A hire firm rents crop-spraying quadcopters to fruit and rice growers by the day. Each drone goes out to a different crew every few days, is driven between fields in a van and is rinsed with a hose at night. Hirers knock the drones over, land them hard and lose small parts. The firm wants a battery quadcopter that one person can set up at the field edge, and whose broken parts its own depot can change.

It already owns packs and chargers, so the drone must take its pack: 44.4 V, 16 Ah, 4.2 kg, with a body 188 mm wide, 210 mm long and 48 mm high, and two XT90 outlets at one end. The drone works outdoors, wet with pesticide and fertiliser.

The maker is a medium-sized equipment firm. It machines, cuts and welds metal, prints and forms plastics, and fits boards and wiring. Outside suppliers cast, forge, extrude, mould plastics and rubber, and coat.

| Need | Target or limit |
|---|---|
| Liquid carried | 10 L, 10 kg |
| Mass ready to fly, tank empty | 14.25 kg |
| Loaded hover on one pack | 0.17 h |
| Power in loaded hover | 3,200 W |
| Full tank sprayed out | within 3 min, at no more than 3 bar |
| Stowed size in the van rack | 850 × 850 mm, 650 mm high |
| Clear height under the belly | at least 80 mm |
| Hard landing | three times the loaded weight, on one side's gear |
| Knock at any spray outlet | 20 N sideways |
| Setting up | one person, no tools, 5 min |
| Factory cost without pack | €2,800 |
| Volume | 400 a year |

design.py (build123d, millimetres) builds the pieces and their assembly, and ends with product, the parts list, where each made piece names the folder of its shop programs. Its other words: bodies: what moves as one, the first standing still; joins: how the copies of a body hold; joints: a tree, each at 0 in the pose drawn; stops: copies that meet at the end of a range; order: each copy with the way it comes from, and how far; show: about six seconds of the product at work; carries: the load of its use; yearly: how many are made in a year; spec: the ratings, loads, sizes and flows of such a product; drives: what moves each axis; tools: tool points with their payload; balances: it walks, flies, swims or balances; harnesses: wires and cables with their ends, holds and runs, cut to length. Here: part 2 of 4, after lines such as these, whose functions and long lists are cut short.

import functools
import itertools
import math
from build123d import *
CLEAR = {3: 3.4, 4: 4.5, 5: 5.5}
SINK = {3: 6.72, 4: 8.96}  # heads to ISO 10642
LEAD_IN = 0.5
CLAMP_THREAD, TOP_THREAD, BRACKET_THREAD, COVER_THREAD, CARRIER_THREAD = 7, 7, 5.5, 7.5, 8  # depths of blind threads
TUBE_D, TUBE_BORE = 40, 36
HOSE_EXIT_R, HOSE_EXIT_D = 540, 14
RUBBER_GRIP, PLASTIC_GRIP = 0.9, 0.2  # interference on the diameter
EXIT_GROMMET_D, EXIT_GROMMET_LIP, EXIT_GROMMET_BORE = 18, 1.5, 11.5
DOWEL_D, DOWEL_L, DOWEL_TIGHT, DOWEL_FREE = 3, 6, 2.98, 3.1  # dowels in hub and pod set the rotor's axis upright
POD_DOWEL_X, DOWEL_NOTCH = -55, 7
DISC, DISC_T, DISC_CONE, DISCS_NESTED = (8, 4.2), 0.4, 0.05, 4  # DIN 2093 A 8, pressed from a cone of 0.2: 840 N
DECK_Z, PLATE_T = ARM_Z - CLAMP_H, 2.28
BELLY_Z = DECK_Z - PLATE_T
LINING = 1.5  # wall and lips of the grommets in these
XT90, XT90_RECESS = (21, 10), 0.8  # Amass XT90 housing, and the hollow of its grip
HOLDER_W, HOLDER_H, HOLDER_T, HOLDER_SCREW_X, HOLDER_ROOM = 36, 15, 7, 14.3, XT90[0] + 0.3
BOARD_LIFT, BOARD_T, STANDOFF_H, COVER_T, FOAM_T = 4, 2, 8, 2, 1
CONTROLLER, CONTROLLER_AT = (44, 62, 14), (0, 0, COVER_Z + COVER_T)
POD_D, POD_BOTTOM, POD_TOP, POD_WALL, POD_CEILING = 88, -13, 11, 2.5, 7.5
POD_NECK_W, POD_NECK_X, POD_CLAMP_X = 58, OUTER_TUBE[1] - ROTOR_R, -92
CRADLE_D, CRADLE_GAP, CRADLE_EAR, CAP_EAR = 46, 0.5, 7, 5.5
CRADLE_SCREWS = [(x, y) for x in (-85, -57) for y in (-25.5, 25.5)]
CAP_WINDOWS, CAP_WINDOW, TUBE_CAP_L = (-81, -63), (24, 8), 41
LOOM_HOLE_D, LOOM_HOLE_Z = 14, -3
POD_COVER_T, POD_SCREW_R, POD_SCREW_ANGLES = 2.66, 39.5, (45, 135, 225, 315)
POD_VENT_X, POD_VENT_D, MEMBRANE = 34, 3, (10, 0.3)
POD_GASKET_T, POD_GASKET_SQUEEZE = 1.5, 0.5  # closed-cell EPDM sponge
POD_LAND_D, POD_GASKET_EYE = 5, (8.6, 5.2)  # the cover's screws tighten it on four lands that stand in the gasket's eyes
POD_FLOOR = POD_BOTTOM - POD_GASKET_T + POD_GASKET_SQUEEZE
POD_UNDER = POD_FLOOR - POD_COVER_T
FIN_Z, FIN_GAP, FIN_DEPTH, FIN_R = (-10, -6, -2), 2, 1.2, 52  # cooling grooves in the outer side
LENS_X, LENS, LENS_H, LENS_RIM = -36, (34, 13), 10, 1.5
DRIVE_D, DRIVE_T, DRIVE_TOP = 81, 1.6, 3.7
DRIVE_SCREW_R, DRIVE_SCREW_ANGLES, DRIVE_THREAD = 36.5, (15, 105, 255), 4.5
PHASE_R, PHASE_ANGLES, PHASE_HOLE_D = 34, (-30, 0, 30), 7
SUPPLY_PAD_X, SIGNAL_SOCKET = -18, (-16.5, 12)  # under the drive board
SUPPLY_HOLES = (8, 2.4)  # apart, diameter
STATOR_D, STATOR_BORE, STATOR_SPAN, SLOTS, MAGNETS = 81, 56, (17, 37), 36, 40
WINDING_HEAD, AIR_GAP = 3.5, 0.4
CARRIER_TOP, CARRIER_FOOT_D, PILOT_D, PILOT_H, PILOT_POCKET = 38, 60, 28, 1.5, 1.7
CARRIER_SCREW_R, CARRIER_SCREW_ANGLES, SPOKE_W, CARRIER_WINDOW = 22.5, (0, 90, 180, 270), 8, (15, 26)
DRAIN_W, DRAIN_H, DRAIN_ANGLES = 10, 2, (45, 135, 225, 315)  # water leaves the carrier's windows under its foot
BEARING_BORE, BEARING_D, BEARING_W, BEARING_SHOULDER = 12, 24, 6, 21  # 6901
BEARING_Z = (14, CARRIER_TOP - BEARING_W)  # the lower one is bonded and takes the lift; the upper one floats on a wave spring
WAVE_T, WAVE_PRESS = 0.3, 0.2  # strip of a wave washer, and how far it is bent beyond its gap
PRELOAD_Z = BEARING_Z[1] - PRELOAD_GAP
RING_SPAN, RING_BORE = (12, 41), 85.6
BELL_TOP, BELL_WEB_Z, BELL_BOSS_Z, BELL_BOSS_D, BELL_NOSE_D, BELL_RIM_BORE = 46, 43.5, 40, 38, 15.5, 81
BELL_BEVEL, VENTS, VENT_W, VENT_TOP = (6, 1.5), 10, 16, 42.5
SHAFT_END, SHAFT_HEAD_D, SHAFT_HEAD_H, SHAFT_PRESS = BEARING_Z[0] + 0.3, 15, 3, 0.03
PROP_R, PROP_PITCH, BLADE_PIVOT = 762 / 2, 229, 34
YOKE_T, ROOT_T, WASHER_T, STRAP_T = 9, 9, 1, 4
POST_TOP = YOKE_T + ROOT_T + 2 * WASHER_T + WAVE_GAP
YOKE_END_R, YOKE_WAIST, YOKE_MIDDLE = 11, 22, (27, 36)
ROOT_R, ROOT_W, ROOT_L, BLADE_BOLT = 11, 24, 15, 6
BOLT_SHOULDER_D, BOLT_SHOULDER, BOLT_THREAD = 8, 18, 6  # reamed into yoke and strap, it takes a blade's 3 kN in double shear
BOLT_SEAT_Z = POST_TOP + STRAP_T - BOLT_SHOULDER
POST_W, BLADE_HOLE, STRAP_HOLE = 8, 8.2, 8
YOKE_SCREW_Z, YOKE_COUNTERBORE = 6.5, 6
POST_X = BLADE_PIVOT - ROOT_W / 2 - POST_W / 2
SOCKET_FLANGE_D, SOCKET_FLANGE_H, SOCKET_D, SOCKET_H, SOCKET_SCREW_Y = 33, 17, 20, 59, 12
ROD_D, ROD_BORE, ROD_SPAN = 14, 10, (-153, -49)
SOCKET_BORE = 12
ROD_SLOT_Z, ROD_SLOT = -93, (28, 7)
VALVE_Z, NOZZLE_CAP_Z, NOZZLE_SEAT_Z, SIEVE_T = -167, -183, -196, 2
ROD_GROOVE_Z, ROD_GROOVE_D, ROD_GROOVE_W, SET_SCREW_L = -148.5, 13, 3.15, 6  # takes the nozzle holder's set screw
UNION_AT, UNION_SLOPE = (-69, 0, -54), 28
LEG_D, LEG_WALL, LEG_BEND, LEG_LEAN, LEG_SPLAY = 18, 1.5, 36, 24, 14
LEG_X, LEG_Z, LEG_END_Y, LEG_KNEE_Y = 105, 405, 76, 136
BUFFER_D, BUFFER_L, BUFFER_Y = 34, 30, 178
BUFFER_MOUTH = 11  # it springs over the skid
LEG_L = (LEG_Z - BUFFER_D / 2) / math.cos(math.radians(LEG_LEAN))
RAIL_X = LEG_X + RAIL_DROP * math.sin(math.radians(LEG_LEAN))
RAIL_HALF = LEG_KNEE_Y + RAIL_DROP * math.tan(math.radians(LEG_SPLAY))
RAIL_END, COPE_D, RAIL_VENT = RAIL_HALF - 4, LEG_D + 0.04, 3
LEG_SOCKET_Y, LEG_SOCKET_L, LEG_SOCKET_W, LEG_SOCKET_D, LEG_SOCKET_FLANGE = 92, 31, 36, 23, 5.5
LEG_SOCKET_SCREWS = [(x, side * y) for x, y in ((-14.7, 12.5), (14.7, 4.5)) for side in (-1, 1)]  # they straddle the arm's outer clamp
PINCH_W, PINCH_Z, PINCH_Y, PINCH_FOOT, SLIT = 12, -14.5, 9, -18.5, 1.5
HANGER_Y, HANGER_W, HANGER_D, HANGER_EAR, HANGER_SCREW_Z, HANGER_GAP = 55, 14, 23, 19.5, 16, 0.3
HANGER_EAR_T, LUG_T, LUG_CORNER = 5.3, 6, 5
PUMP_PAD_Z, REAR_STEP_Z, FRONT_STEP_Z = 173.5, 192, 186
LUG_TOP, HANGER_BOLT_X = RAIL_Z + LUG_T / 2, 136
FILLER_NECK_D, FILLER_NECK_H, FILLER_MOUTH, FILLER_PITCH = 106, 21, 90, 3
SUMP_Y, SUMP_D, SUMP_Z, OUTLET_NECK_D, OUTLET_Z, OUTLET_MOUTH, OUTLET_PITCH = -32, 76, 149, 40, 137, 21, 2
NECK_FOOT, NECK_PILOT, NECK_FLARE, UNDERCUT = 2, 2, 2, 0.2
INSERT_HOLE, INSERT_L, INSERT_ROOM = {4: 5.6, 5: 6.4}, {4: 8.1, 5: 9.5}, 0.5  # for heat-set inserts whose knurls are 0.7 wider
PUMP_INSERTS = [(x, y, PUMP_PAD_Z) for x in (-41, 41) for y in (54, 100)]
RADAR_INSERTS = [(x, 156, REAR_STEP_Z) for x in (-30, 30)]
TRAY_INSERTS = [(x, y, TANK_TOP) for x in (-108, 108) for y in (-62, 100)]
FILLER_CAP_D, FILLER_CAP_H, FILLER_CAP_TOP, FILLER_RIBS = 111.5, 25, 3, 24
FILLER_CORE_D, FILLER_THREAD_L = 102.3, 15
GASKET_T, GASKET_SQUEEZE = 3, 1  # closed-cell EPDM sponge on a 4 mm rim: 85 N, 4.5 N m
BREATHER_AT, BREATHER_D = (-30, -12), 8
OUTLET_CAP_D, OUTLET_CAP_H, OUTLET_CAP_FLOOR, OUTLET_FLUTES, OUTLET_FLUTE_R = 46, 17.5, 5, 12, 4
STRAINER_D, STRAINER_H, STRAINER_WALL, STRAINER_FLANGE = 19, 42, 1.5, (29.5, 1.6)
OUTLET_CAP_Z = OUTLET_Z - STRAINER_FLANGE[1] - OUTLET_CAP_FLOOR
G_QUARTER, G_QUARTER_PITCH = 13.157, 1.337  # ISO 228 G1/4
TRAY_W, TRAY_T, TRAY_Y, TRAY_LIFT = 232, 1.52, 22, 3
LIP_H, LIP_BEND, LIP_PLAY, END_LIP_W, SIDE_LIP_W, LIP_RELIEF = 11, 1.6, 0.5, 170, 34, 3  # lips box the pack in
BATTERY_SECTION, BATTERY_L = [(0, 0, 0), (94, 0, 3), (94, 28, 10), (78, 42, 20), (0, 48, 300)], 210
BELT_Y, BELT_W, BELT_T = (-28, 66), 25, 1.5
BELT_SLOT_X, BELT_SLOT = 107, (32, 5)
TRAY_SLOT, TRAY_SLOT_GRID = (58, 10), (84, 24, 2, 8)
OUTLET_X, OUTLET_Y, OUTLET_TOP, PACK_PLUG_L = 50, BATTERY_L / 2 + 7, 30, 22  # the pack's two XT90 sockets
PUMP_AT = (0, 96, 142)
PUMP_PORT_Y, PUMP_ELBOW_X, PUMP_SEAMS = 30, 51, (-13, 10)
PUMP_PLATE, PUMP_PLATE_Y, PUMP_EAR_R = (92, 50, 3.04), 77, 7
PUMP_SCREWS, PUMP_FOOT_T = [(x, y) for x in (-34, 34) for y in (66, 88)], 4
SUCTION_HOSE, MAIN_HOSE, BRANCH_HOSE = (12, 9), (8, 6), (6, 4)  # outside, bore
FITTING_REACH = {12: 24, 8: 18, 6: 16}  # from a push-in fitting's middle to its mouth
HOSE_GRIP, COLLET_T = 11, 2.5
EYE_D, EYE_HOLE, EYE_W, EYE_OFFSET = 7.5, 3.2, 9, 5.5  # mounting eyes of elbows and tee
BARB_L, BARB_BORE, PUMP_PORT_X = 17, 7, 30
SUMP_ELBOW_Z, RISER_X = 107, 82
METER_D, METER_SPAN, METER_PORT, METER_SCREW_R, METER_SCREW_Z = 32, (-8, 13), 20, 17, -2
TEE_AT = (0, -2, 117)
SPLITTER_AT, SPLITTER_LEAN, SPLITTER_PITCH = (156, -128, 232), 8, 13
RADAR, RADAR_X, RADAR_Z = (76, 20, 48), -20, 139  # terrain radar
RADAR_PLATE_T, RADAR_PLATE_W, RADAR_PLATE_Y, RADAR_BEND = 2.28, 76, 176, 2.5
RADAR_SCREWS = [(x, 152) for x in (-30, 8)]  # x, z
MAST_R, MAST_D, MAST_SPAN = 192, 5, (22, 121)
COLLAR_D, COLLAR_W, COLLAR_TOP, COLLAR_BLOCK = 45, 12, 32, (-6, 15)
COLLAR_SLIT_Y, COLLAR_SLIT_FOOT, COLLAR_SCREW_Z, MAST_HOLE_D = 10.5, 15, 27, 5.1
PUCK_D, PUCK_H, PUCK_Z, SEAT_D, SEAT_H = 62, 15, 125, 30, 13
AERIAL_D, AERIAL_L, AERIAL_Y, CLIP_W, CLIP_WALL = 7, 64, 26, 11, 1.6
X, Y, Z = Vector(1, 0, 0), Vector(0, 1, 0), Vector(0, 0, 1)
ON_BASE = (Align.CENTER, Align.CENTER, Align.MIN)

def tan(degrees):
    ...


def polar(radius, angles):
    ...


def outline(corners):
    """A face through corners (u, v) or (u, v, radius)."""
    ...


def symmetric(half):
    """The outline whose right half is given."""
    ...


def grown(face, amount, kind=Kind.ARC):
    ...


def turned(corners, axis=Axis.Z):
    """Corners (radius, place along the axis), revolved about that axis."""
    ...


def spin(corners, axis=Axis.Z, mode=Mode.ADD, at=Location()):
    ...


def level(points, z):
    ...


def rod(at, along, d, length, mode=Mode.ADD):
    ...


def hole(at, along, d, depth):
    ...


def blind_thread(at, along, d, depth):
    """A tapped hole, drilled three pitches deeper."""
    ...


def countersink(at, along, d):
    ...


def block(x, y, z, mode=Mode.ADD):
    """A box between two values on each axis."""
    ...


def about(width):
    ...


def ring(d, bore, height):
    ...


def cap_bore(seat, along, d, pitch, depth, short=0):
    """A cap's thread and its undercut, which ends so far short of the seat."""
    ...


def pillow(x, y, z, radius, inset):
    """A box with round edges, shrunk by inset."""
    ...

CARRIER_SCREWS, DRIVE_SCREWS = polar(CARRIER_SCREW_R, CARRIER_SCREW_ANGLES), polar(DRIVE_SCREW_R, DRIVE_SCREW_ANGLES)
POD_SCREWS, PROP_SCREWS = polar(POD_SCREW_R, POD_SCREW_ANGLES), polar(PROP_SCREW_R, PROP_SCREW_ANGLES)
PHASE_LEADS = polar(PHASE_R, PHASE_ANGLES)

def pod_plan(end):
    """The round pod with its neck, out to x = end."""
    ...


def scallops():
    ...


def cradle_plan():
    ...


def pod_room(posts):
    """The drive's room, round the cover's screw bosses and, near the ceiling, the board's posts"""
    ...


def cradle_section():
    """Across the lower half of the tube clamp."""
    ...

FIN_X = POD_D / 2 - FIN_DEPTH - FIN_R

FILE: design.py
def make_motor_base():
    with BuildPart() as part:
        block((POD_NECK_X, POD_D), about(2 * POD_D), (POD_BOTTOM, POD_TOP))
        extrude(Plane.YZ.offset(POD_CLAMP_X) * cradle_section(), POD_NECK_X - POD_CLAMP_X, dir=X)
        extrude(cradle_plan(), CRADLE_D, both=True, mode=Mode.INTERSECT)
        extrude(Pos(0, 0, POD_BOTTOM) * pod_room(False), DRIVE_TOP - POD_BOTTOM, dir=Z, mode=Mode.SUBTRACT)
        extrude(Pos(0, 0, DRIVE_TOP) * pod_room(True), POD_CEILING - DRIVE_TOP, dir=Z, mode=Mode.SUBTRACT)
        extrude(tube_cap_windows(), -CRADLE_D, mode=Mode.SUBTRACT)
        with BuildSketch(*[Plane.XY.offset(z) for z in FIN_Z]):
            Rectangle(POD_D, POD_D, align=(Align.MIN, Align.CENTER))
            with Locations((FIN_X, 0)):
                Circle(FIN_R, mode=Mode.SUBTRACT)
        extrude(amount=FIN_GAP, mode=Mode.SUBTRACT)
        hole((0, 0, POD_TOP), -Z, PILOT_D, PILOT_POCKET)
        hole((POD_DOWEL_X, 0, 0), -Z, DOWEL_TIGHT, CRADLE_D)
        hole((POD_NECK_X, 0, LOOM_HOLE_Z), X, LOOM_HOLE_D, 6)
        hole(CARRIER_SCREWS, Z, CLEAR[4], POD_TOP)
        countersink(level(CARRIER_SCREWS, POD_CEILING), Z, SINK[4])
        hole(PHASE_LEADS, Z, PHASE_HOLE_D, POD_TOP)
        blind_thread(level(DRIVE_SCREWS, DRIVE_TOP), Z, 3, DRIVE_THREAD)
        rod(level(POD_SCREWS, POD_FLOOR), Z, POD_LAND_D, POD_BOTTOM - POD_FLOOR)
        blind_thread(level(POD_SCREWS, POD_FLOOR), Z, 3, COVER_THREAD)
        hole(CRADLE_SCREWS, -Z, 3, 10)
    return part.part


def tube_cap_section():
    with BuildSketch() as sketch:
        Circle(CRADLE_D / 2)
        Rectangle(POD_NECK_W, 2 * CAP_EAR)
        split(bisect_by=Plane.XZ.offset(-CRADLE_GAP), keep=Keep.BOTTOM)
        Circle(TUBE_D / 2, mode=Mode.SUBTRACT)
    return sketch.sketch


def tube_cap_windows():
    with BuildSketch() as sketch:
        with Locations([(x, 0) for x in CAP_WINDOWS]):
            SlotOverall(*CAP_WINDOW, rotation=90)
    return sketch.sketch


def make_tube_cap():
    with BuildPart() as part:
        extrude(Plane.YZ.offset(POD_CLAMP_X) * tube_cap_section(), TUBE_CAP_L, dir=X)
        extrude(scallops(), CRADLE_D, mode=Mode.SUBTRACT)
        extrude(tube_cap_windows(), CRADLE_D, mode=Mode.SUBTRACT)
        hole(CRADLE_SCREWS, Z, CLEAR[3], CAP_EAR)
    return part.part


def make_pod_cover():
    with BuildPart() as part:
        with BuildSketch():
            add(pod_plan(POD_NECK_X + 0.5))
            with Locations(POD_SCREWS + [(0, -SOCKET_SCREW_Y), (0, SOCKET_SCREW_Y)]):
                Circle(CLEAR[3] / 2, mode=Mode.SUBTRACT)
            with Locations((POD_VENT_X, 0)):
                Circle(POD_VENT_D / 2, mode=Mode.SUBTRACT)
            with Locations((LENS_X, 0)):
                SlotOverall(LENS[0] + 0.3, LENS[1] + 0.3, rotation=90, mode=Mode.SUBTRACT)
        extrude(amount=POD_COVER_T)
    return part.part


def make_pod_gasket():
    with BuildPart() as part:
        with BuildSketch():
            add(pod_plan(POD_NECK_X + 0.5))
            add(pod_room(False), mode=Mode.SUBTRACT)
            with Locations(POD_SCREWS):
                Circle(POD_GASKET_EYE[0] / 2)
                Circle(POD_GASKET_EYE[1] / 2, mode=Mode.SUBTRACT)
        extrude(amount=POD_GASKET_T)
    return part.part


def lens_hollow():
    long, wide = LENS
    with BuildPart() as part:
        with BuildSketch(Plane.XY.offset(LENS_RIM)):
            SlotOverall(long - 2 * LENS_RIM, wide - 2 * LENS_RIM, rotation=90)
        extrude(amount=-LENS_H - POD_COVER_T, taper=2)
        fillet(part.edges().group_by(Axis.Z)[0], 1)
    return part.part


def make_lamp_lens():
    """Hangs through the pod's cover by its rim."""
    long, wide = LENS
    with BuildPart() as part:
        with BuildSketch():
            SlotOverall(long + 2 * LENS_RIM, wide + 2 * LENS_RIM, rotation=90)
        extrude(amount=LENS_RIM)
        with BuildSketch():
            SlotOverall(long, wide, rotation=90)
        extrude(amount=-LENS_H - POD_COVER_T, taper=2)
        fillet(part.edges().group_by(Axis.Z)[0], 2.5)
        add(lens_hollow(), mode=Mode.SUBTRACT)
    return part.part


def make_drive_board():
    with BuildPart() as part:
        with BuildSketch():
            Circle(DRIVE_D / 2)
            with Locations(polar(POD_SCREW_R + 3, POD_SCREW_ANGLES)):
                Circle(7.5, mode=Mode.SUBTRACT)
            with Locations(DRIVE_SCREWS):
                Circle(3.2 / 2, mode=Mode.SUBTRACT)
            with Locations(PHASE_LEADS):
                Circle(2.8 / 2, mode=Mode.SUBTRACT)
            with Locations([(SUPPLY_PAD_X, y) for y in about(SUPPLY_HOLES[0])]):
                Circle(SUPPLY_HOLES[1] / 2, mode=Mode.SUBTRACT)
        extrude(amount=DRIVE_T)
    return part.part


def carrier_windows():
    with BuildSketch() as sketch:
        Circle(CARRIER_WINDOW[1])
        Circle(CARRIER_WINDOW[0], mode=Mode.SUBTRACT)
        Rectangle(STATOR_D, SPOKE_W, mode=Mode.SUBTRACT)
        Rectangle(SPOKE_W, STATOR_D, mode=Mode.SUBTRACT)
        fillet(sketch.vertices(), 4.2)
    return sketch.sketch


def carrier_drains():
    with BuildSketch() as sketch:
        with Locations([Rot(0, 0, a) * Pos(STATOR_BORE / 2, 0) for a in DRAIN_ANGLES]):
            SlotCenterToCenter(DRAIN_W, DRAIN_W)
    return sketch.sketch


CARRIER_FOOT = POD_TOP - PILOT_H
STATOR_SEAT_R, PILOT_R = STATOR_BORE / 2 - 0.025, PILOT_D / 2 - 0.025


def make_stator_carrier():
    seat, shoulder = BEARING_D / 2, BEARING_SHOULDER / 2
    with BuildPart() as part:
        spin([(seat + LEAD_IN, CARRIER_FOOT), (PILOT_R - LEAD_IN, CARRIER_FOOT), (PILOT_R, CARRIER_FOOT + LEAD_IN), (PILOT_R, POD_TOP), (CARRIER_FOOT_D / 2, POD_TOP),
              (CARRIER_FOOT_D / 2, STATOR_SPAN[0]), (STATOR_SEAT_R, STATOR_SPAN[0]), (STATOR_SEAT_R, CARRIER_TOP - LEAD_IN), (STATOR_SEAT_R - LEAD_IN, CARRIER_TOP),
              (seat + LEAD_IN, CARRIER_TOP), (seat, CARRIER_TOP - LEAD_IN), (seat, PRELOAD_Z), (shoulder, PRELOAD_Z), (shoulder, BEARING_Z[0] + BEARING_W),
              (seat, BEARING_Z[0] + BEARING_W), (seat, CARRIER_FOOT + LEAD_IN)])
        extrude(carrier_windows(), CARRIER_TOP, dir=Z, mode=Mode.SUBTRACT)
        extrude(carrier_drains(), POD_TOP + DRAIN_H, dir=Z, mode=Mode.SUBTRACT)
        blind_thread(level(CARRIER_SCREWS, POD_TOP), Z, 4, CARRIER_THREAD)
    return part.part


BELL_SPIGOT_R = RING_BORE / 2 - 0.025


def bell_vents():
    with BuildSketch() as sketch:
        with PolarLocations(POD_D / 2, VENTS):
            RectangleRounded(17, VENT_W, 3.6)
    return sketch.sketch


def make_motor_bell():
    """The rotor's lid; the slits under its rim throw the cooling air out."""
    spigot, bore = BELL_SPIGOT_R, BEARING_BORE / 2
    with BuildPart() as part:
        spin([(bore, CARRIER_TOP), (BELL_NOSE_D / 2, CARRIER_TOP), (BELL_NOSE_D / 2, BELL_BOSS_Z), (BELL_BOSS_D / 2, BELL_BOSS_Z), (BELL_BOSS_D / 2, BELL_WEB_Z),
              (BELL_RIM_BORE / 2, BELL_WEB_Z), (BELL_RIM_BORE / 2, CARRIER_TOP), (spigot - LEAD_IN, CARRIER_TOP), (spigot, CARRIER_TOP + LEAD_IN), (spigot, RING_SPAN[1]),
              (POD_D / 2, RING_SPAN[1]), (POD_D / 2, BELL_TOP - BELL_BEVEL[1]), (POD_D / 2 - BELL_BEVEL[0], BELL_TOP), (bore + LEAD_IN, BELL_TOP), (bore, BELL_TOP - LEAD_IN)])
        extrude(bell_vents(), VENT_TOP, mode=Mode.SUBTRACT)
        hole(level(PROP_SCREWS, BELL_TOP), -Z, 3, BELL_TOP - BELL_BOSS_Z)
    return part.part


SHAFT_SKIN = [(BEARING_BORE / 2 - LEAD_IN, SHAFT_END), (BEARING_BORE / 2, SHAFT_END + LEAD_IN), (BEARING_BORE / 2, CARRIER_TOP), ((BEARING_BORE + SHAFT_PRESS) / 2, CARRIER_TOP + LEAD_IN),
              ((BEARING_BORE + SHAFT_PRESS) / 2, BELL_TOP), (SHAFT_HEAD_D / 2 - 0.025, BELL_TOP), (SHAFT_HEAD_D / 2 - 0.025, BELL_TOP + SHAFT_HEAD_H - LEAD_IN),
              (SHAFT_HEAD_D / 2 - LEAD_IN, BELL_TOP + SHAFT_HEAD_H)]
SHAFT_THREAD = 10


def make_motor_shaft():
    """Its head takes the lift from the bell and centres the propeller."""
    with BuildPart() as part:
        spin([(0, SHAFT_END), *SHAFT_SKIN, (0, BELL_TOP + SHAFT_HEAD_H)])
        blind_thread((0, 0, SHAFT_END), Z, 5, SHAFT_THREAD)
    return part.part


SPACER = (15, 12.2, BEARING_Z[1] - BEARING_Z[0] - BEARING_W)


def make_bearing_spacer():
    return ring(*SPACER)


# ---------------------------------------------------------------- propeller hub

def make_propeller_yoke():
    with BuildPart() as part:
        with BuildSketch() as plan:
            SlotCenterToCenter(2 * BLADE_PIVOT, 2 * YOKE_END_R)
            add(symmetric([(YOKE_MIDDLE[0] / 2 - 2, -YOKE_MIDDLE[1] / 2, 4), (YOKE_MIDDLE[0] / 2 + 14, 0), (YOKE_MIDDLE[0] / 2 - 2, YOKE_MIDDLE[1] / 2, 4)]))
            fillet([v for v in plan.vertices() if abs(abs(v.Y) - YOKE_END_R) < 0.01 and abs(v.X) < BLADE_PIVOT - 1], 6)
        extrude(amount=YOKE_T)
        with BuildSketch():
            with Locations((-POST_X, 0), (POST_X, 0)):
                RectangleRounded(POST_W, YOKE_WAIST - 2, 1.5)
        extrude(amount=POST_TOP)
        hole((0, 0, 0), Z, SHAFT_HEAD_D, YOKE_T)
        countersink((0, 0, 0), Z, SHAFT_HEAD_D + 2 * LEAD_IN)
        for side in (-1, 1):
            hole((side * BLADE_PIVOT, 0, 0), Z, BLADE_BOLT, YOKE_T)
            hole((side * BLADE_PIVOT, 0, BOLT_SEAT_Z), Z, BOLT_SHOULDER_D, YOKE_T)
            blind_thread((side * POST_X, 0, POST_TOP), -Z, 3, CLAMP_THREAD)
        hole(PROP_SCREWS, Z, CLEAR[3], YOKE_T)
        hole(level(PROP_SCREWS, YOKE_SCREW_Z), Z, YOKE_COUNTERBORE, YOKE_T)
    return part.part


def make_propeller_strap():
    with BuildPart() as part:
        with BuildSketch() as plan:
            Rectangle(2 * BLADE_PIVOT, YOKE_WAIST - 5)
            with Locations((-BLADE_PIVOT, 0), (BLADE_PIVOT, 0)):
                Circle(YOKE_END_R)
            fillet([v for v in plan.vertices() if abs(v.X) < BLADE_PIVOT], 8)
            Circle(STRAP_HOLE / 2, mode=Mode.SUBTRACT)
            with Locations((-BLADE_PIVOT, 0), (BLADE_PIVOT, 0)):
                Circle(BOLT_SHOULDER_D / 2, mode=Mode.SUBTRACT)
            with Locations((-POST_X, 0), (POST_X, 0)):
                Circle(CLEAR[3] / 2, mode=Mode.SUBTRACT)
        extrude(amount=STRAP_T)
    return part.part


# ---------------------------------------------------------------- drop rod

ROD_SEAT = ROD_SPAN[1] - POD_UNDER
ROD_SEAT_D = ROD_D + 0.1
SOCKET_SKIN = [(SOCKET_D / 2 - 1, -SOCKET_H), (SOCKET_D / 2, 1 - SOCKET_H), (SOCKET_D / 2, -SOCKET_FLANGE_H), (SOCKET_FLANGE_D / 2 - 1.5, -SOCKET_FLANGE_H),
               (SOCKET_FLANGE_D / 2, 1.5 - SOCKET_FLANGE_H), (SOCKET_FLANGE_D / 2, 0)]


def make_rod_socket():
    seat = ROD_SEAT_D / 2
    with BuildPart() as part:
        spin([*SOCKET_SKIN, (SOCKET_BORE / 2, 0), (SOCKET_BORE / 2, ROD_SEAT), (seat, ROD_SEAT), (seat, LEAD_IN - SOCKET_H), (seat + LEAD_IN, -SOCKET_H)])
        for y in (-SOCKET_SCREW_Y, SOCKET_SCREW_Y):
            blind_thread((0, y, 0), -Z, 3, COVER_THREAD)
    return part.part


def make_drop_rod():
    with BuildPart() as part:
        with Locations((0, 0, ROD_SPAN[0])):
            add(ring(ROD_D, ROD_BORE, ROD_SPAN[1] - ROD_SPAN[0]))
        with BuildSketch(Plane.YZ):
            with Locations((0, ROD_SLOT_Z)):
                SlotOverall(*ROD_SLOT, rotation=90)
        extrude(amount=-ROD_D, mode=Mode.SUBTRACT)
        with Locations((0, 0, ROD_GROOVE_Z - ROD_GROOVE_W / 2)):
            add(ring(ROD_D + 1, ROD_GROOVE_D, ROD_GROOVE_W), mode=Mode.SUBTRACT)
    return part.part


# ---------------------------------------------------------------- landing gear

SKID_HALF = LEG_KNEE_Y + LEG_L * tan(LEG_SPLAY)


def make_landing_frame():
    """One tube: socket end, leg, skid, leg, socket end. It hangs along -z."""
    half = [(0, LEG_END_Y, 0), (0, LEG_KNEE_Y, 0), (0, SKID_HALF, -LEG_L)]
    with BuildPart() as part:
        with BuildLine() as path:
            FilletPolyline(*half, *[(x, -y, z) for x, y, z in half[::-1]], radius=LEG_BEND)
        with BuildSketch(Plane(half[0], z_dir=Y)):
            Circle(LEG_D / 2)
            Circle(LEG_D / 2 - LEG_WALL, mode=Mode.SUBTRACT)
        sweep(path=path.wire())
    return part.part


def make_tank_rail():
    """Coped at both ends to the legs, and vented for welding."""
    with BuildPart() as part:
        with BuildSketch(Plane.XZ):
            Circle(LEG_D / 2)
            Circle(LEG_D / 2 - LEG_WALL, mode=Mode.SUBTRACT)
        extrude(amount=RAIL_END, both=True)
        for side in (-1, 1):
            leg = Vector(0, side * tan(LEG_SPLAY), -1).normalized()
            hole(Y * side * RAIL_HALF - leg * 20, leg, COPE_D, 40)
        hole((0, 0, 0), -Z, RAIL_VENT, LEG_D)
    return part.part


def make_skid_buffer():
    r, end = BUFFER_D / 2, BUFFER_L / 2
    half = [(LEG_D / 2, end), (r - 4, end, 1), (r - 1, end - 5, 2), (r - 1, 4), (r, 3, 1)]
    with BuildPart() as part:
        spin([*half, *[(c[0], -c[1], *c[2:]) for c in half[::-1]]])
        block((0, r), about(BUFFER_MOUTH), about(BUFFER_L), Mode.SUBTRACT)
    return part.part


def leg_socket_section():
    top = BELLY_Z - LEG_Z
    return symmetric([(PINCH_W / 2, PINCH_FOOT, 1), (PINCH_W / 2, -10.5, 0.5), (LEG_SOCKET_D / 2, -6, 6), (LEG_SOCKET_D / 2, top - LEG_SOCKET_FLANGE, 0.4),
                      (LEG_SOCKET_W / 2, top - LEG_SOCKET_FLANGE, 1), (LEG_SOCKET_W / 2, top, 0.5)])


def make_leg_socket():
    pinch = [(0, y, PINCH_Z) for y in (-PINCH_Y, PINCH_Y)]
    with BuildPart() as part:
        with BuildSketch(Plane.XZ):
            add(leg_socket_section())
            Circle(LEG_D / 2, mode=Mode.SUBTRACT)
            Rectangle(SLIT, 30, align=(Align.CENTER, Align.MAX), mode=Mode.SUBTRACT)
        extrude(amount=LEG_SOCKET_L / 2, both=True)
        hole(level(LEG_SOCKET_SCREWS, BELLY_Z - LEG_Z), -Z, 3, LEG_SOCKET_FLANGE)
        hole(pinch, X, CLEAR[3], PINCH_W / 2)
        hole(pinch, -X, 3, PINCH_W / 2)
    return part.part


LUG_HOLE_X = HANGER_BOLT_X - RAIL_X


def hanger_half(way, lug):
    """Half a ring round the rail, with an ear above and below."""
    with BuildSketch() as sketch:
        Circle(HANGER_D / 2)
        Rectangle(2 * HANGER_EAR_T, 2 * HANGER_EAR)
        if lug:
            Rectangle(HANGER_W / 2 - LUG_HOLE_X, LUG_T, align=(Align.MAX, Align.CENTER))
            fillet([v for v in sketch.vertices() if v.X < 0 and abs(math.hypot(v.X, v.Y) - HANGER_D / 2) < 0.01], 2.5)
        else:
            fillet([v for v in sketch.vertices() if abs(v.X - HANGER_EAR_T) < 0.01 and abs(v.Y) < HANGER_D / 2], 2.5)
        split(bisect_by=Plane(X * way * HANGER_GAP, z_dir=X * way))
        Circle(LEG_D / 2, mode=Mode.SUBTRACT)
    return sketch.sketch


def make_tank_hanger():
    with BuildPart() as part:
        extrude(Plane.XZ * hanger_half(-1, True), HANGER_W / 2, both=True)
        fillet(part.edges().filter_by(Axis.Z).group_by(Axis.X)[0], LUG_CORNER)
        hole((LUG_HOLE_X, 0, -LUG_T), Z, CLEAR[5], 2 * LUG_T)
        for z in (-HANGER_SCREW_Z, HANGER_SCREW_Z):
            hole((0, 0, z), -X, 3, 8)
    return part.part


def make_hanger_cap():
    with BuildPart() as part:
        extrude(Plane.XZ * hanger_half(1, False), HANGER_W / 2, both=True)
        for z in (-HANGER_SCREW_Z, HANGER_SCREW_Z):
            hole((0, 0, z), X, CLEAR[3], 8)
    return part.part


# ---------------------------------------------------------------- on the tank

FILLER_SEAT = FILLER_NECK_H + GASKET_T - GASKET_SQUEEZE


def filler_cap_moulding():
    """z = 0 under its top, where the gasket lies."""
    r, mouth, skirt = FILLER_CAP_D / 2, FILLER_NECK_D / 2 + LEAD_IN, FILLER_CAP_TOP - FILLER_CAP_H
    with BuildPart() as part:
        spin([(0, 0), (FILLER_CORE_D / 2, 0, 1), (FILLER_CORE_D / 2 + 0.18, -FILLER_THREAD_L), (mouth, -FILLER_THREAD_L - 2), (mouth + 0.1, skirt),
              (r + 0.4, skirt), (r - 0.3, FILLER_CAP_TOP, 3), (0, FILLER_CAP_TOP)])
        with BuildSketch(Plane.XY.offset(skirt)):
            with PolarLocations(r - 0.3, FILLER_RIBS):
                RectangleRounded(3.4, 6, 1.2)
        extrude(amount=FILLER_CAP_H - 4, taper=1)
        hole((*BREATHER_AT, 0), Z, BREATHER_D, FILLER_CAP_TOP)
    return part.part


def make_filler_cap():
    with BuildPart() as part:
        add(filler_cap_moulding())
        cap_bore((0, 0, 0), -Z, FILLER_NECK_D, FILLER_PITCH, FILLER_CAP_H, LEAD_IN)
    return part.part


def make_filler_gasket():
    return ring(FILLER_NECK_D + 2 * UNDERCUT + RUBBER_GRIP, FILLER_MOUTH, GASKET_T)


def outlet_flutes():
    with BuildSketch() as sketch:
        with PolarLocations(OUTLET_CAP_D / 2 + OUTLET_FLUTE_R - 0.7, OUTLET_FLUTES):
            Circle(OUTLET_FLUTE_R)
    return sketch.sketch


def make_outlet_cap():
    r = OUTLET_CAP_D / 2
    with BuildPart() as part:
        spin([(G_QUARTER / 2, 0), (r - 1, 0), (r, 1), (r, OUTLET_CAP_H), (G_QUARTER / 2, OUTLET_CAP_H)])
        extrude(outlet_flutes(), OUTLET_CAP_H, mode=Mode.SUBTRACT)
        cap_bore((0, 0, OUTLET_CAP_FLOOR), Z, OUTLET_NECK_D, OUTLET_PITCH, OUTLET_CAP_H)
    return part.part


PUMP_STUDS = [(x, y - PUMP_PLATE_Y) for x, y in PUMP_SCREWS]


def make_pump_bracket():
    wide, long, thick = PUMP_PLATE
    with BuildPart() as part:
        with BuildSketch():
            RectangleRounded(wide, long, 6)
            with Locations([(x, y - PUMP_PLATE_Y) for x, y, _ in PUMP_INSERTS]):
                Circle(PUMP_EAR_R)
            RectangleRounded(wide - 40, long - 14, 5, mode=Mode.SUBTRACT)
            with Locations([(x, 0) for x, _, _ in PUMP_INSERTS[::2]]):
                SlotOverall(30, 5, rotation=90, mode=Mode.SUBTRACT)
            with Locations([(x, y - PUMP_PLATE_Y) for x, y, _ in PUMP_INSERTS]):
                Circle(CLEAR[4] / 2, mode=Mode.SUBTRACT)
            with Locations(PUMP_STUDS):
                Circle(CLEAR[3] / 2, mode=Mode.SUBTRACT)
        extrude(amount=thick)
        countersink(level(PUMP_STUDS, thick), -Z, SINK[3])
    return part.part


RADAR_FLANGE = RADAR_PLATE_Y - RADAR_INSERTS[0][1] + 8
RADAR_DROP = REAR_STEP_Z - RADAR_SCREWS[0][1] + 8


def make_radar_bracket():
    """An angle under the tank's rear step; the origin is its outer corner."""
    t = RADAR_PLATE_T
    with BuildPart() as part:
        extrude(Plane.YZ * outline([(-RADAR_FLANGE, 0), (0, 0, RADAR_BEND + t), (0, -RADAR_DROP), (-t, -RADAR_DROP), (-t, -t, RADAR_BEND), (-RADAR_FLANGE, -t)]), RADAR_PLATE_W / 2, both=True)
        for x, y, _ in RADAR_INSERTS:
            hole((x, y - RADAR_PLATE_Y, 0), -Z, CLEAR[4], t)
        for x, z in RADAR_SCREWS:
            hole((x, 0, z - REAR_STEP_Z), -Y, CLEAR[3], t)
    return part.part


TRAY_FLAT = (BATTERY_SECTION[1][0] + LIP_PLAY - LIP_BEND, BATTERY_L / 2 + LIP_PLAY - LIP_BEND)  # from the middle to the bends


def tray_floor():
    with BuildSketch() as sketch:
        RectangleRounded(TRAY_W, 2 * TRAY_FLAT[1], 14)
        with PolarLocations(TRAY_FLAT[0], 2):
            Rectangle(TRAY_W, SIDE_LIP_W + 2 * LIP_RELIEF, align=(Align.MIN, Align.CENTER), mode=Mode.SUBTRACT)
        with GridLocations(*TRAY_SLOT_GRID):
            SlotOverall(*TRAY_SLOT, mode=Mode.SUBTRACT)
        with Locations([(x, y - TRAY_Y) for x in (-BELT_SLOT_X, BELT_SLOT_X) for y in BELT_Y]):
            SlotOverall(*BELT_SLOT, rotation=90, mode=Mode.SUBTRACT)
        with Locations([(x, y - TRAY_Y) for x, y, _ in TRAY_INSERTS]):
            Circle(CLEAR[5] / 2, mode=Mode.SUBTRACT)
    return sketch.sketch


def make_battery_tray():
    outer = LIP_BEND + TRAY_T
    lip = Plane.XZ * outline([(-1, 0), (outer, 0, outer), (outer, LIP_H), (LIP_BEND, LIP_H), (LIP_BEND, TRAY_T, LIP_BEND), (-1, TRAY_T)])
    with BuildPart() as part:
        extrude(tray_floor(), TRAY_T)
        for turn, flat, wide in zip((0, 90, 180, 270), TRAY_FLAT * 2, (SIDE_LIP_W, END_LIP_W) * 2):
            extrude(Rot(0, 0, turn) * Pos(flat, 0, 0) * lip, wide / 2, both=True)
    return part.part


# ---------------------------------------------------------------- mast and aerials

def mast_clamp_section():
    left, right = COLLAR_BLOCK
    with BuildSketch() as sketch:
        Circle(COLLAR_D / 2)
        add(outline([(left, 0), (right, 0), (right, COLLAR_TOP, 1.5), (left, COLLAR_TOP, 1.5)]))
        fillet([v for v in sketch.vertices() if v.Y > 1 and abs(math.hypot(v.X, v.Y) - COLLAR_D / 2) < 0.01], 3.5)
    return sketch.sketch


def make_mast_clamp():
    with BuildPart() as part:
        with BuildSketch(Plane.YZ):
            add(mast_clamp_section())
            Circle(TUBE_D / 2, mode=Mode.SUBTRACT)
            with Locations((COLLAR_SLIT_Y, COLLAR_SLIT_FOOT)):
                Rectangle(SLIT, COLLAR_TOP, align=(Align.CENTER, Align.MIN), mode=Mode.SUBTRACT)
        extrude(amount=COLLAR_W / 2, both=True)
        hole((0, 0, MAST_SPAN[0]), Z, MAST_HOLE_D, COLLAR_TOP)
        hole((0, COLLAR_SLIT_Y, COLLAR_SCREW_Z), Y, CLEAR[3], COLLAR_BLOCK[1])
        hole((0, COLLAR_SLIT_Y, COLLAR_SCREW_Z), -Y, 3, COLLAR_SLIT_Y)
    return part.part


def make_mast():
    with BuildPart() as part:
        Cylinder(MAST_D / 2, MAST_SPAN[1] - MAST_SPAN[0], align=ON_BASE)
    return part.part


SEAT_SKIN = [(4, -SEAT_H), (4.5, -6), (8, -2), (SEAT_D / 2, -2), (SEAT_D / 2, 0)]


def make_puck_seat():
    with BuildPart() as part:
        spin([(0, -SEAT_H), *SEAT_SKIN, (0, 0)])
        hole((0, 0, MAST_SPAN[1] - PUCK_Z), -Z, MAST_HOLE_D, SEAT_H)
    return part.part


def make_aerial_clip():
    with BuildPart() as part:
        with BuildSketch(Plane.YZ):
            Circle(TUBE_D / 2 + CLIP_WALL)
            with Locations((AERIAL_Y - 2, 0)):
                RectangleRounded(15, 16, 2)
            Circle(TUBE_D / 2 + 0.1, mode=Mode.SUBTRACT)
        extrude(amount=CLIP_W / 2, both=True)
        hole((0, AERIAL_Y, -10), Z, AERIAL_D + 0.2, 20)
    return part.part


# ---------------------------------------------------------------- standard parts

def screw(head, length, key, d):
    """head: corners (radius, z) from the shank round to the top face."""
    top = head[-1][1]
    with BuildPart() as part:
        spin([(0, -length), (0.4 * d, -length), (d / 2, 0.1 * d - length), *head, (0, top)])
        with BuildSketch(Plane.XY.offset(top)):
            RegularPolygon(key / 2, 6, major_radius=False)
        extrude(amount=-0.35 * d, mode=Mode.SUBTRACT)
    return part.part


@functools.cache
def cap_screw(length, d=3):
    """ISO 4762"""
    r = 0.75 * d + 0.5
    return screw([(d / 2, 0), (r, 0), (r, d - 0.3), (r - 0.25, d)], length, (3 * d + 1) / 4, d)


@functools.cache
def button_screw(d, length):
    """ISO 7380"""
    return screw([(d / 2, 0), (0.95 * d, 0), (0.95 * d, 0.1 * d), (0.75 * d, 0.35 * d), (0.42 * d, 0.55 * d)], length, (d + 1) / 2, d)


@functools.cache
def sunk_screw(d, length):
    """ISO 10642"""
    return screw([(d / 2, (d - SINK[d]) / 2), (SINK[d] / 2, 0)], length, (d + 1) / 2, d)


def dowel(d, length):
    with BuildPart() as part:
        Cylinder(d / 2, length, align=ON_BASE)
        chamfer(part.edges().filter_by(GeomType.CIRCLE), d / 10)
    return part.part

def o_ring(bore, cord):
    with BuildPart() as part:
        Torus((bore + cord) / 2, cord / 2)
    return part.part


def make_fold_spring():
    """Two nests of disc springs, rim to rim, whose cones lead them into the fork."""
    rim, eye, nest = DISC[0] / 2, DISC[1] / 2, DISCS_NESTED * DISC_T
    return turned([(eye, 0), (rim, DISC_CONE), (rim, DISC_CONE + 2 * nest), (eye, 2 * (DISC_CONE + nest))])


def wave_washer(d, bore, gap):
    r, rise = d / 2, gap + WAVE_PRESS - WAVE_T
    with BuildPart() as part:
        with BuildSketch(Plane.XZ):
            with BuildLine():
                for z in (0, WAVE_T):
                    ThreePointArc((-r, z + rise), (0, z), (r, z + rise))
                for x in (-r, r):
                    Line((x, rise), (x, rise + WAVE_T))
            make_face()
        extrude(amount=r, both=True)
        add(ring(d - 0.1, bore, 2 * gap), mode=Mode.INTERSECT)
    return part.part


def make_pivot_bolt():
    shoulder = BOLT_SHOULDER_D / 2 - 0.01
    return screw([(BLADE_BOLT / 2, -BOLT_SHOULDER), (shoulder, -BOLT_SHOULDER), (shoulder, 0), (6, 0), (6, 2.3), (5.5, 2.8)], BOLT_SHOULDER + BOLT_THREAD, 4, BLADE_BOLT)


def pan_head(d):
    """What shows of a bought unit's own screw."""
    with BuildPart() as part:
        spin([(0, 0), (d / 2, 0), (d / 2, 0.35 * d, 0.25 * d), (0, 0.35 * d)])
        for long, wide in ((0.55, 0.12), (0.12, 0.55)):
            block(about(long * d), about(wide * d), (0.15 * d, d), Mode.SUBTRACT)
    return part.part


def insert(thread):
    # The knurl that melts into the wall is left off
    with BuildPart() as part:
        rod((0, 0, 0), -Z, INSERT_HOLE[thread] + 0.05, INSERT_L[thread])
        hole((0, 0, 0), -Z, thread, INSERT_L[thread])
    return part.part


def make_lock_nut():
    """ISO 10511 M3"""
    with BuildPart() as part:
        with BuildSketch():
            RegularPolygon(5.5 / 2, 6, major_radius=False)
        extrude(amount=2.4)
        spin([(0, 2.4), (2.6, 2.4), (2.2, 4), (0, 4)])
        hole((0, 0, 0), Z, 3, 4)
    return part.part


def make_set_screw():
    """ISO 4026 M3"""
    return screw([(1.5, 0)], SET_SCREW_L, 1.5, 3)


def make_standoff():
    with BuildPart() as part:
        with BuildSketch():
            RegularPolygon(5.5 / 2, 6, major_radius=False)
            Circle(3 / 2, mode=Mode.SUBTRACT)
        extrude(amount=STANDOFF_H)
    return part.part


def make_hose_grommet():
    """Lines the hose's hole in the outer tube; the loosened sleeve stops against it."""
    with BuildPart() as part:
        with BuildSketch(Plane.YZ):
            for r, mode in ((TUBE_D / 2 + EXIT_GROMMET_LIP, Mode.ADD), (TUBE_D / 2, Mode.SUBTRACT), (TUBE_BORE / 2, Mode.ADD), (TUBE_BORE / 2 - 1, Mode.SUBTRACT)):
                Circle(r, mode=mode)
        extrude(amount=EXIT_GROMMET_D, both=True)
        rod((0, 0, 1 - TUBE_BORE / 2 + 2), -Z, HOSE_EXIT_D, 6)
        rod((0, 0, 0), -Z, EXIT_GROMMET_D, TUBE_D, Mode.INTERSECT)
        hole((-EXIT_GROMMET_D, 0, 0), X, TUBE_BORE - 2, 2 * EXIT_GROMMET_D)
        rod((-EXIT_GROMMET_D, 0, 0), X, TUBE_D + 2 * EXIT_GROMMET_LIP, 2 * EXIT_GROMMET_D, Mode.INTERSECT)
        hole((0, 0, 0), -Z, EXIT_GROMMET_BORE, TUBE_D)
    return part.part


def plate_grommet(opening):
    """Lines an opening in the lower plate."""
    with BuildPart() as part:
        extrude(opening, PLATE_T)
        for z in (-LINING, PLATE_T):
            extrude(Pos(0, 0, z) * grown(opening, LINING), LINING, dir=Z)
        extrude(grown(opening, -LINING), 2 * PLATE_T, both=True, mode=Mode.SUBTRACT)
    return part.part


def pad(long, wide, thick):
    with BuildPart() as part:
        Box(long, wide, thick, align=ON_BASE)
    return part.part


# ---------------------------------------------------------------- bought units

def make_stator():
    low, high = STATOR_SPAN
    with BuildPart() as part:
        with BuildSketch(Plane.XY.offset(low)):
            Circle(STATOR_D / 2)
            Circle(STATOR_BORE / 2, mode=Mode.SUBTRACT)
        extrude(amount=high - low)
        with BuildSketch(Plane.XY.offset(low - WINDING_HEAD)):
            with PolarLocations(35.2, SLOTS):
                Rectangle(8, 4.9)
        extrude(amount=high - low + 2 * WINDING_HEAD)
    return part.part


def make_magnet_ring():
    with BuildPart() as part:
        with BuildSketch(Plane.XY.offset(RING_SPAN[0])):
            Circle(POD_D / 2)
            Circle(RING_BORE / 2, mode=Mode.SUBTRACT)
        extrude(amount=RING_SPAN[1] - RING_SPAN[0])
        with BuildSketch(Plane.XY.offset(STATOR_SPAN[0])):
            with PolarLocations(STATOR_D / 2 + AIR_GAP + 1.1, MAGNETS):
                Rectangle(2.2, 5.2)
        extrude(amount=STATOR_SPAN[1] - STATOR_SPAN[0])
    return part.part


def case(size, corner=3):
    """A cased module."""
    with BuildPart() as part:
        Box(*size, align=ON_BASE)
        fillet(part.edges().filter_by(Axis.Z), corner)
        chamfer(part.edges().group_by(Axis.Z)[-1], 1)
    return part.part


# JST GH sockets: place, way out, pins
FLANK, FACE = CONTROLLER[0] / 2, CONTROLLER[1] / 2
CONTROLLER_SOCKETS = {"Throttle leads": ((0, FACE), Y, 8), "Manager lead": ((-7, -FACE), -Y, 6), "Obstacle radar lead": ((5, -FACE), -Y, 4), "Receiver lead": ((15, -FACE), -Y, 3),
                      "Flow meter lead": ((FLANK, -4), X, 3), "Puck lead": ((-FLANK, -12), -X, 4), "Terrain radar lead": ((-FLANK, 4), -X, 4)}


def make_flight_controller():
    with BuildPart() as part:
        add(case(CONTROLLER))
        for at, out, pins in CONTROLLER_SOCKETS.values():
            with Locations(Plane((*at, CONTROLLER[2] / 2), x_dir=Z.cross(out), z_dir=out)):
                Box(1.25 * pins + 1.6, 4.5, 6.4, mode=Mode.SUBTRACT)
    return part.part


def make_terrain_radar():
    with BuildPart() as part:
        add(case(RADAR).moved(Pos(0, 0, -RADAR[2] / 2)))
        for x, z in RADAR_SCREWS:
            hole((x - RADAR_X, -RADAR[1] / 2, z - RADAR_Z), Y, 3, 8)
    return part.part


def make_puck():
    r = PUCK_D / 2
    with BuildPart() as part:
        spin([(0, 0), (r, 0, 3), (r, PUCK_H - 4, 5), (r / 2, PUCK_H, 40), (0, PUCK_H)])
    return part.part


def make_aerial():
    with BuildPart() as part:
        spin([(0, 0), (AERIAL_D / 2, 0, 2.5), (AERIAL_D / 2, AERIAL_L, 1), (0, AERIAL_L)])
    return part.part


XT90_MOUTH, XT90_TAIL, XT90_GRIP, XT90_NOSE = 16, -14, 14, (18, 7, 9)


def xt90_section():
    return symmetric([(XT90[0] / 2, -XT90[1] / 2), (XT90[0] / 2, XT90[1] / 2, 2.5)])


def make_battery_inlet():
    """Its mouth faces +z."""
    with BuildPart() as part:
        extrude(Pos(0, 0, XT90_TAIL) * xt90_section(), XT90_MOUTH - XT90_TAIL)
        block(about(XT90_NOSE[0]), about(XT90_NOSE[1]), (XT90_MOUTH - XT90_NOSE[2], XT90_MOUTH), Mode.SUBTRACT)
        with BuildSketch():
            Rectangle(2 * XT90[0], XT90[1], align=(Align.CENTER, Align.MIN))
            add(Pos(0, -XT90_RECESS) * xt90_section(), mode=Mode.SUBTRACT)
        extrude(amount=HOLDER_T / 2 + 0.1, both=True, mode=Mode.SUBTRACT)
    return part.part


def make_battery_plug():
    with BuildPart() as part:
        extrude(xt90_section(), XT90_GRIP)
        block(about(XT90_NOSE[0] + PLASTIC_GRIP / 2), about(XT90_NOSE[1] + PLASTIC_GRIP / 2), (-XT90_NOSE[2], 0))
    return part.part


def make_pack_plug():
    with BuildPart() as part:
        extrude(xt90_section(), PACK_PLUG_L)
        block(about(XT90_NOSE[0]), about(XT90_NOSE[1]), (0, XT90_NOSE[2]), Mode.SUBTRACT)
    return part.part


def make_battery():
    """Its sockets are dead until the button between them is pressed."""
    with BuildPart() as part:
        extrude(Plane.XZ * symmetric(BATTERY_SECTION), BATTERY_L / 2, both=True)
        fillet(part.faces().filter_by(Axis.Y).edges(), 2.5)
        rod((0, BATTERY_L / 2, OUTLET_TOP), Y, 14, 1.5)
        for x in (-OUTLET_X, OUTLET_X):
            with Locations((x, OUTLET_Y, OUTLET_TOP)):
                block(about(26), (-8, 7), (-16, 0))
                block(about(XT90_NOSE[0] + PLASTIC_GRIP / 2), about(XT90_NOSE[1] + PLASTIC_GRIP / 2), (0, XT90_NOSE[2]))
    return part.part


def make_battery_strap():
    """Over the pack, out to the tray's slots and under the tray, with its buckle on one side."""
    foot = BELT_SLOT_X - BELT_SLOT[1] / 2
    inside = symmetric([(foot, -TRAY_T), (foot, TRAY_T), *BATTERY_SECTION[2:]])
    with BuildPart() as part:
        with BuildSketch(Plane.XZ):
            add(grown(inside, BELT_T))
            with Locations((foot, 10)):
                RectangleRounded(8, 5, 1.5)
            add(inside, mode=Mode.SUBTRACT)
        extrude(amount=BELT_W / 2, both=True)
    return part.part


PUMP_FOOT_TOP, PUMP_HEAD_Z = PUMP_PAD_Z - PUMP_PLATE[2] - PUMP_AT[2], -22
PUMP_HEAD_SCREWS = [(x, y) for x in (-19, 19) for y in (4, 21, 39)] + [(0, 39)]
METER_SCREWS = polar(METER_SCREW_R, (45, 135, 225, 315))


def make_pump():
    """Motor toward -y, head with its two opposed ports toward +y."""
    stem = PUMP_ELBOW_X - FITTING_REACH[8] + HOSE_GRIP
    with BuildPart() as part:
        spin([(0, -50), (25, -50, 4), (25, -14), (28, -14), (28, -4), (0, -4)], Axis.Y)
        add(pillow(about(54), (-6, 48), (PUMP_HEAD_Z, 24), 5, 0))
        with BuildSketch(*[Plane((0, 21, z)) for z in PUMP_SEAMS]):
            with Locations((0, 4)):
                Rectangle(60, 54)
            RectangleRounded(53, 53, 4.5, mode=Mode.SUBTRACT)
        extrude(amount=0.6, mode=Mode.SUBTRACT)
        block(about(30), (-34, -4), (20, PUMP_FOOT_TOP))
        block(about(76), (-35, -3), (PUMP_FOOT_TOP - PUMP_FOOT_T, PUMP_FOOT_TOP))
        rod((-PUMP_PORT_X, PUMP_PORT_Y, 0), X, 15, 2 * PUMP_PORT_X)
        for along, d, bore, length in ((X, SUCTION_HOSE[1], BARB_BORE, PUMP_PORT_X + BARB_L), (-X, *MAIN_HOSE, stem)):
            rod((0, PUMP_PORT_Y, 0), along, d, length)
            hole((0, PUMP_PORT_Y, 0), along, bore, length)
        hole((0, -44, 0), Y, 44, 30)
        hole((0, -50, 0), Y, 8.05, 58)
        for x, y in PUMP_SCREWS:
            hole((x, y - PUMP_AT[1], PUMP_FOOT_TOP), -Z, CLEAR[3], PUMP_FOOT_T)
    return part.part


def make_pump_rotor():
    with BuildPart() as part:
        rod((0, -43, 0), Y, 42, 28)
        rod((0, -49.8, 0), Y, 8, 57.7)
    return part.part


def make_flow_meter():
    """The liquid runs along y, and the turbine turns about z."""
    r, (low, high), barb = METER_D / 2, METER_SPAN, METER_PORT + BARB_L
    with BuildPart() as part:
        spin([(0, low), (r, low, 1), (r, -low), (r - 0.5, -low), (r - 0.5, 0.5 - low), (r, 0.5 - low), (r, high, 1), (0, high)])
        rod(level(METER_SCREWS, METER_SCREW_Z), Z, 7, high - METER_SCREW_Z)
        rod((0, -METER_PORT, 0), Y, 13, 2 * METER_PORT)
        rod((0, -barb, 0), Y, SUCTION_HOSE[1], 2 * barb)
        hole((0, -barb, 0), Y, BARB_BORE, 2 * barb)
        hole(level(METER_SCREWS, METER_SCREW_Z), -Z, 5, -low)
    return part.part


# Ports of the push-in fittings: root, direction, hose
ORIGIN = Vector(0, 0, 0)
ELBOW_PORTS, REDUCER_PORTS, SUCTION_PORTS = ([(ORIGIN, X, a), (ORIGIN, Z, b)] for a, b in ((MAIN_HOSE, MAIN_HOSE), (MAIN_HOSE, SUCTION_HOSE), (SUCTION_HOSE, SUCTION_HOSE)))
TEE_PORTS = [(ORIGIN, way, MAIN_HOSE) for way in (-X, X, Y)]
SPLITTER_PORTS = [(ORIGIN, -Z, MAIN_HOSE), (Y * -SPLITTER_PITCH / 2, Z, BRANCH_HOSE), (Y * SPLITTER_PITCH / 2, Z, BRANCH_HOSE)]
UNION_PORTS = [(ORIGIN, -X, BRANCH_HOSE), (ORIGIN, X, BRANCH_HOSE)]


def port_barrels(ports):
    for root, way, (d, _) in ports:
        spin([(0, 3.5), (d / 2 + 0.5, 3.5), (d / 2 + 1.2, d - 1.5), (d / 2 + 3, d), (d / 2 + 3, FITTING_REACH[d]), (0, FITTING_REACH[d])], at=Plane(root, z_dir=way).location)


def port_bores(ports):
    room = max(6, *(bore + 0.4 for _, _, (_, bore) in ports))
    block(about(room), about(room + 2 * max(root.Y for root, _, _ in ports)), about(room), Mode.SUBTRACT)
    for root, way, (d, bore) in ports:
        hole(root + way * 2.8, way, bore, FITTING_REACH[d])
        hole(root + way * FITTING_REACH[d], -way, d, HOSE_GRIP)


def mouths(place, ports):
    return [place * Plane(root + way * FITTING_REACH[d], z_dir=way).location for root, way, (d, _) in ports]


def fitting(ports, knot):
    with BuildPart() as part:
        add(pillow(*map(about, knot), 3, 0))
        port_barrels(ports)
        for (_, a, (a_d, _)), (_, b, (b_d, _)) in itertools.combinations(ports, 2):
            if not a.dot(b):
                eye = a * (b_d / 2 + EYE_OFFSET) + b * (a_d / 2 + EYE_OFFSET) - a.cross(b) * EYE_W / 2
                add(Plane(eye, z_dir=a.cross(b)) * ring(EYE_D, EYE_HOLE, EYE_W))
        port_bores(ports)
    return part.part


def make_splitter():
    return fitting(SPLITTER_PORTS, (12, 25, 11))


STUD_Z = OUTLET_CAP_Z - SUMP_ELBOW_Z


def make_stud_elbow():
    with BuildPart() as part:
        port_barrels(ELBOW_PORTS[:1])
        spin([(0, -7.5), (7.5, -7.5, 4), (7.5, STUD_Z), (G_QUARTER / 2, STUD_Z), (G_QUARTER / 2, STUD_Z + 6), (0, STUD_Z + 6)])
        with BuildSketch(Plane.XY.offset(STUD_Z)):
            RegularPolygon(17 / 2, 6, major_radius=False)
        extrude(amount=-5)
        hole((0, 0, -3), Z, 7, STUD_Z + 9)
        port_bores(ELBOW_PORTS[:1])
    return part.part


def make_sump_strainer():
    """A thimble that stands in the outlet; its windows reach down to the flange."""
    # The 50-mesh gauze in the windows is left out
    r, (flange, thick) = STRAINER_D / 2, STRAINER_FLANGE
    window = (STRAINER_H - thick) / 2 - 2 * STRAINER_WALL
    with BuildPart() as part:
        spin([(r - STRAINER_WALL, 0), (flange / 2, 0), (flange / 2, thick), (r, thick), (r, STRAINER_H, 1), (0, STRAINER_H), (0, STRAINER_H - STRAINER_WALL), (r - STRAINER_WALL, STRAINER_H - STRAINER_WALL)])
        with Locations((0, 0, thick), (0, 0, (STRAINER_H + thick) / 2)):
            with PolarLocations(r, 4):
                Box(r, r, window, align=ON_BASE, mode=Mode.SUBTRACT)
    return part.part


def make_breather():
    stem = (BREATHER_D + PLASTIC_GRIP) / 2
    with BuildPart() as part:
        spin([(0, -2.5), (stem - 0.6, -2.5), (stem + 0.4, -0.2), (stem, -0.2), (stem, FILLER_CAP_TOP), (10, FILLER_CAP_TOP), (10, FILLER_CAP_TOP + 5, 3), (0, FILLER_CAP_TOP + 5)])
        block((0, 17), about(6), (FILLER_CAP_TOP + 1, FILLER_CAP_TOP + 4))
        rod((20, -3, FILLER_CAP_TOP + 5), Y, 9, 6)
        hole((20, -3, FILLER_CAP_TOP + 5), Y, 6, 6)
        hole((0, 0, -2.5), Z, 5, 5)
        hole((0, 0, 0), Z, 2, 10)
    return part.part


def hose(size, start, leaves, via, end, arrives):
    """From the bottom of one socket to the bottom of another, straight within both."""
    straight = HOSE_GRIP + COLLET_T + 1
    start, end, leaves, arrives = Vector(start), Vector(end), Vector(leaves), Vector(arrives)
    with BuildPart() as part:
        for d, past, mode in ((size[0], 0, Mode.ADD), (size[1], 1, Mode.SUBTRACT)):
            first, last = start - leaves * past, end + arrives * past
            with BuildLine(mode=Mode.PRIVATE) as path:
                if via:
                    Line(first, start + leaves * straight)
                    Spline(start + leaves * straight, *via, end - arrives * straight, tangents=(leaves, arrives), tangent_scalars=(1, 1))
                    Line(end - arrives * straight, last)
                else:
                    Line(first, last)
            with BuildSketch(Plane(first, z_dir=leaves)):
                Circle(d / 2)
            sweep(path=path.wire(), mode=mode)
    return part.part


SEAT, SUCTION_SEAT = FITTING_REACH[8] - HOSE_GRIP, FITTING_REACH[12] - HOSE_GRIP
SUMP_ELBOW, PUMP_PORT = Vector(0, SUMP_Y, SUMP_ELBOW_Z), Vector(PUMP_AT) + Y * PUMP_PORT_Y
RISER_FOOT, RISER_HEAD, PUMP_OUT = SUMP_ELBOW + X * RISER_X, PUMP_PORT + X * RISER_X, PUMP_PORT - X * PUMP_ELBOW_X
RISER_WAY, RISER_L = (RISER_HEAD - RISER_FOOT).normalized(), (RISER_HEAD - RISER_FOOT).length
METER = Plane((RISER_FOOT + RISER_HEAD) / 2, x_dir=RISER_WAY.cross(X), z_dir=X).location
REDUCER, SUCTION_ELBOW, PRESSURE_ELBOW = (Plane(at, x_dir=a, z_dir=b).location for at, a, b in ((RISER_FOOT, -X, RISER_WAY), (RISER_HEAD, -X, -RISER_WAY), (PUMP_OUT, X, -Y)))
UNION = Pos(UNION_AT) * Rot(0, UNION_SLOPE, 0)
UNION_WAY = X.rotate(Axis.Y, UNION_SLOPE)
TAIL_END = VALVE_Z + 4


def splitter_place(side):
    return Pos(side * SPLITTER_AT[0], *SPLITTER_AT[1:]) * Rot(0, -side * SPLITTER_LEAN, 0)


def make_sump_hose():
    return hose(MAIN_HOSE, SUMP_ELBOW + X * SEAT, X, [], RISER_FOOT - X * SEAT, X)


def make_meter_hose():
    return hose(SUCTION_HOSE, Y * METER_PORT, Y, [], Y * (RISER_L / 2 - SUCTION_SEAT), Y)


def make_pump_hose():
    return hose(SUCTION_HOSE, PUMP_PORT + X * PUMP_PORT_X, X, [], RISER_HEAD - X * SUCTION_SEAT, X)


def make_pressure_hose():
    return hose(MAIN_HOSE, PUMP_OUT - Y * SEAT, -Y, [(-47, 74, 131), (-18, 46, 114)], Vector(TEE_AT) + Y * SEAT, -Y)


def side_hose(side):
    up = Z.rotate(Axis.Y, -side * SPLITTER_LEAN)
    return hose(MAIN_HOSE, Vector(TEE_AT) + X * side * SEAT, X * side, [(side * 74, -18, 123 + 3 * side), (side * 130, -85, 156 + 2 * side)], splitter_place(side).position - up * SEAT, up)


def make_nozzle_hose():
    return hose(BRANCH_HOSE, Vector(UNION_AT) + UNION_WAY * (FITTING_REACH[6] - HOSE_GRIP), UNION_WAY, [(-22, 0, -80), (-5, 0, -96), (0, 0, -116), (0, 0, -132)], (0, 0, TAIL_END), -Z)
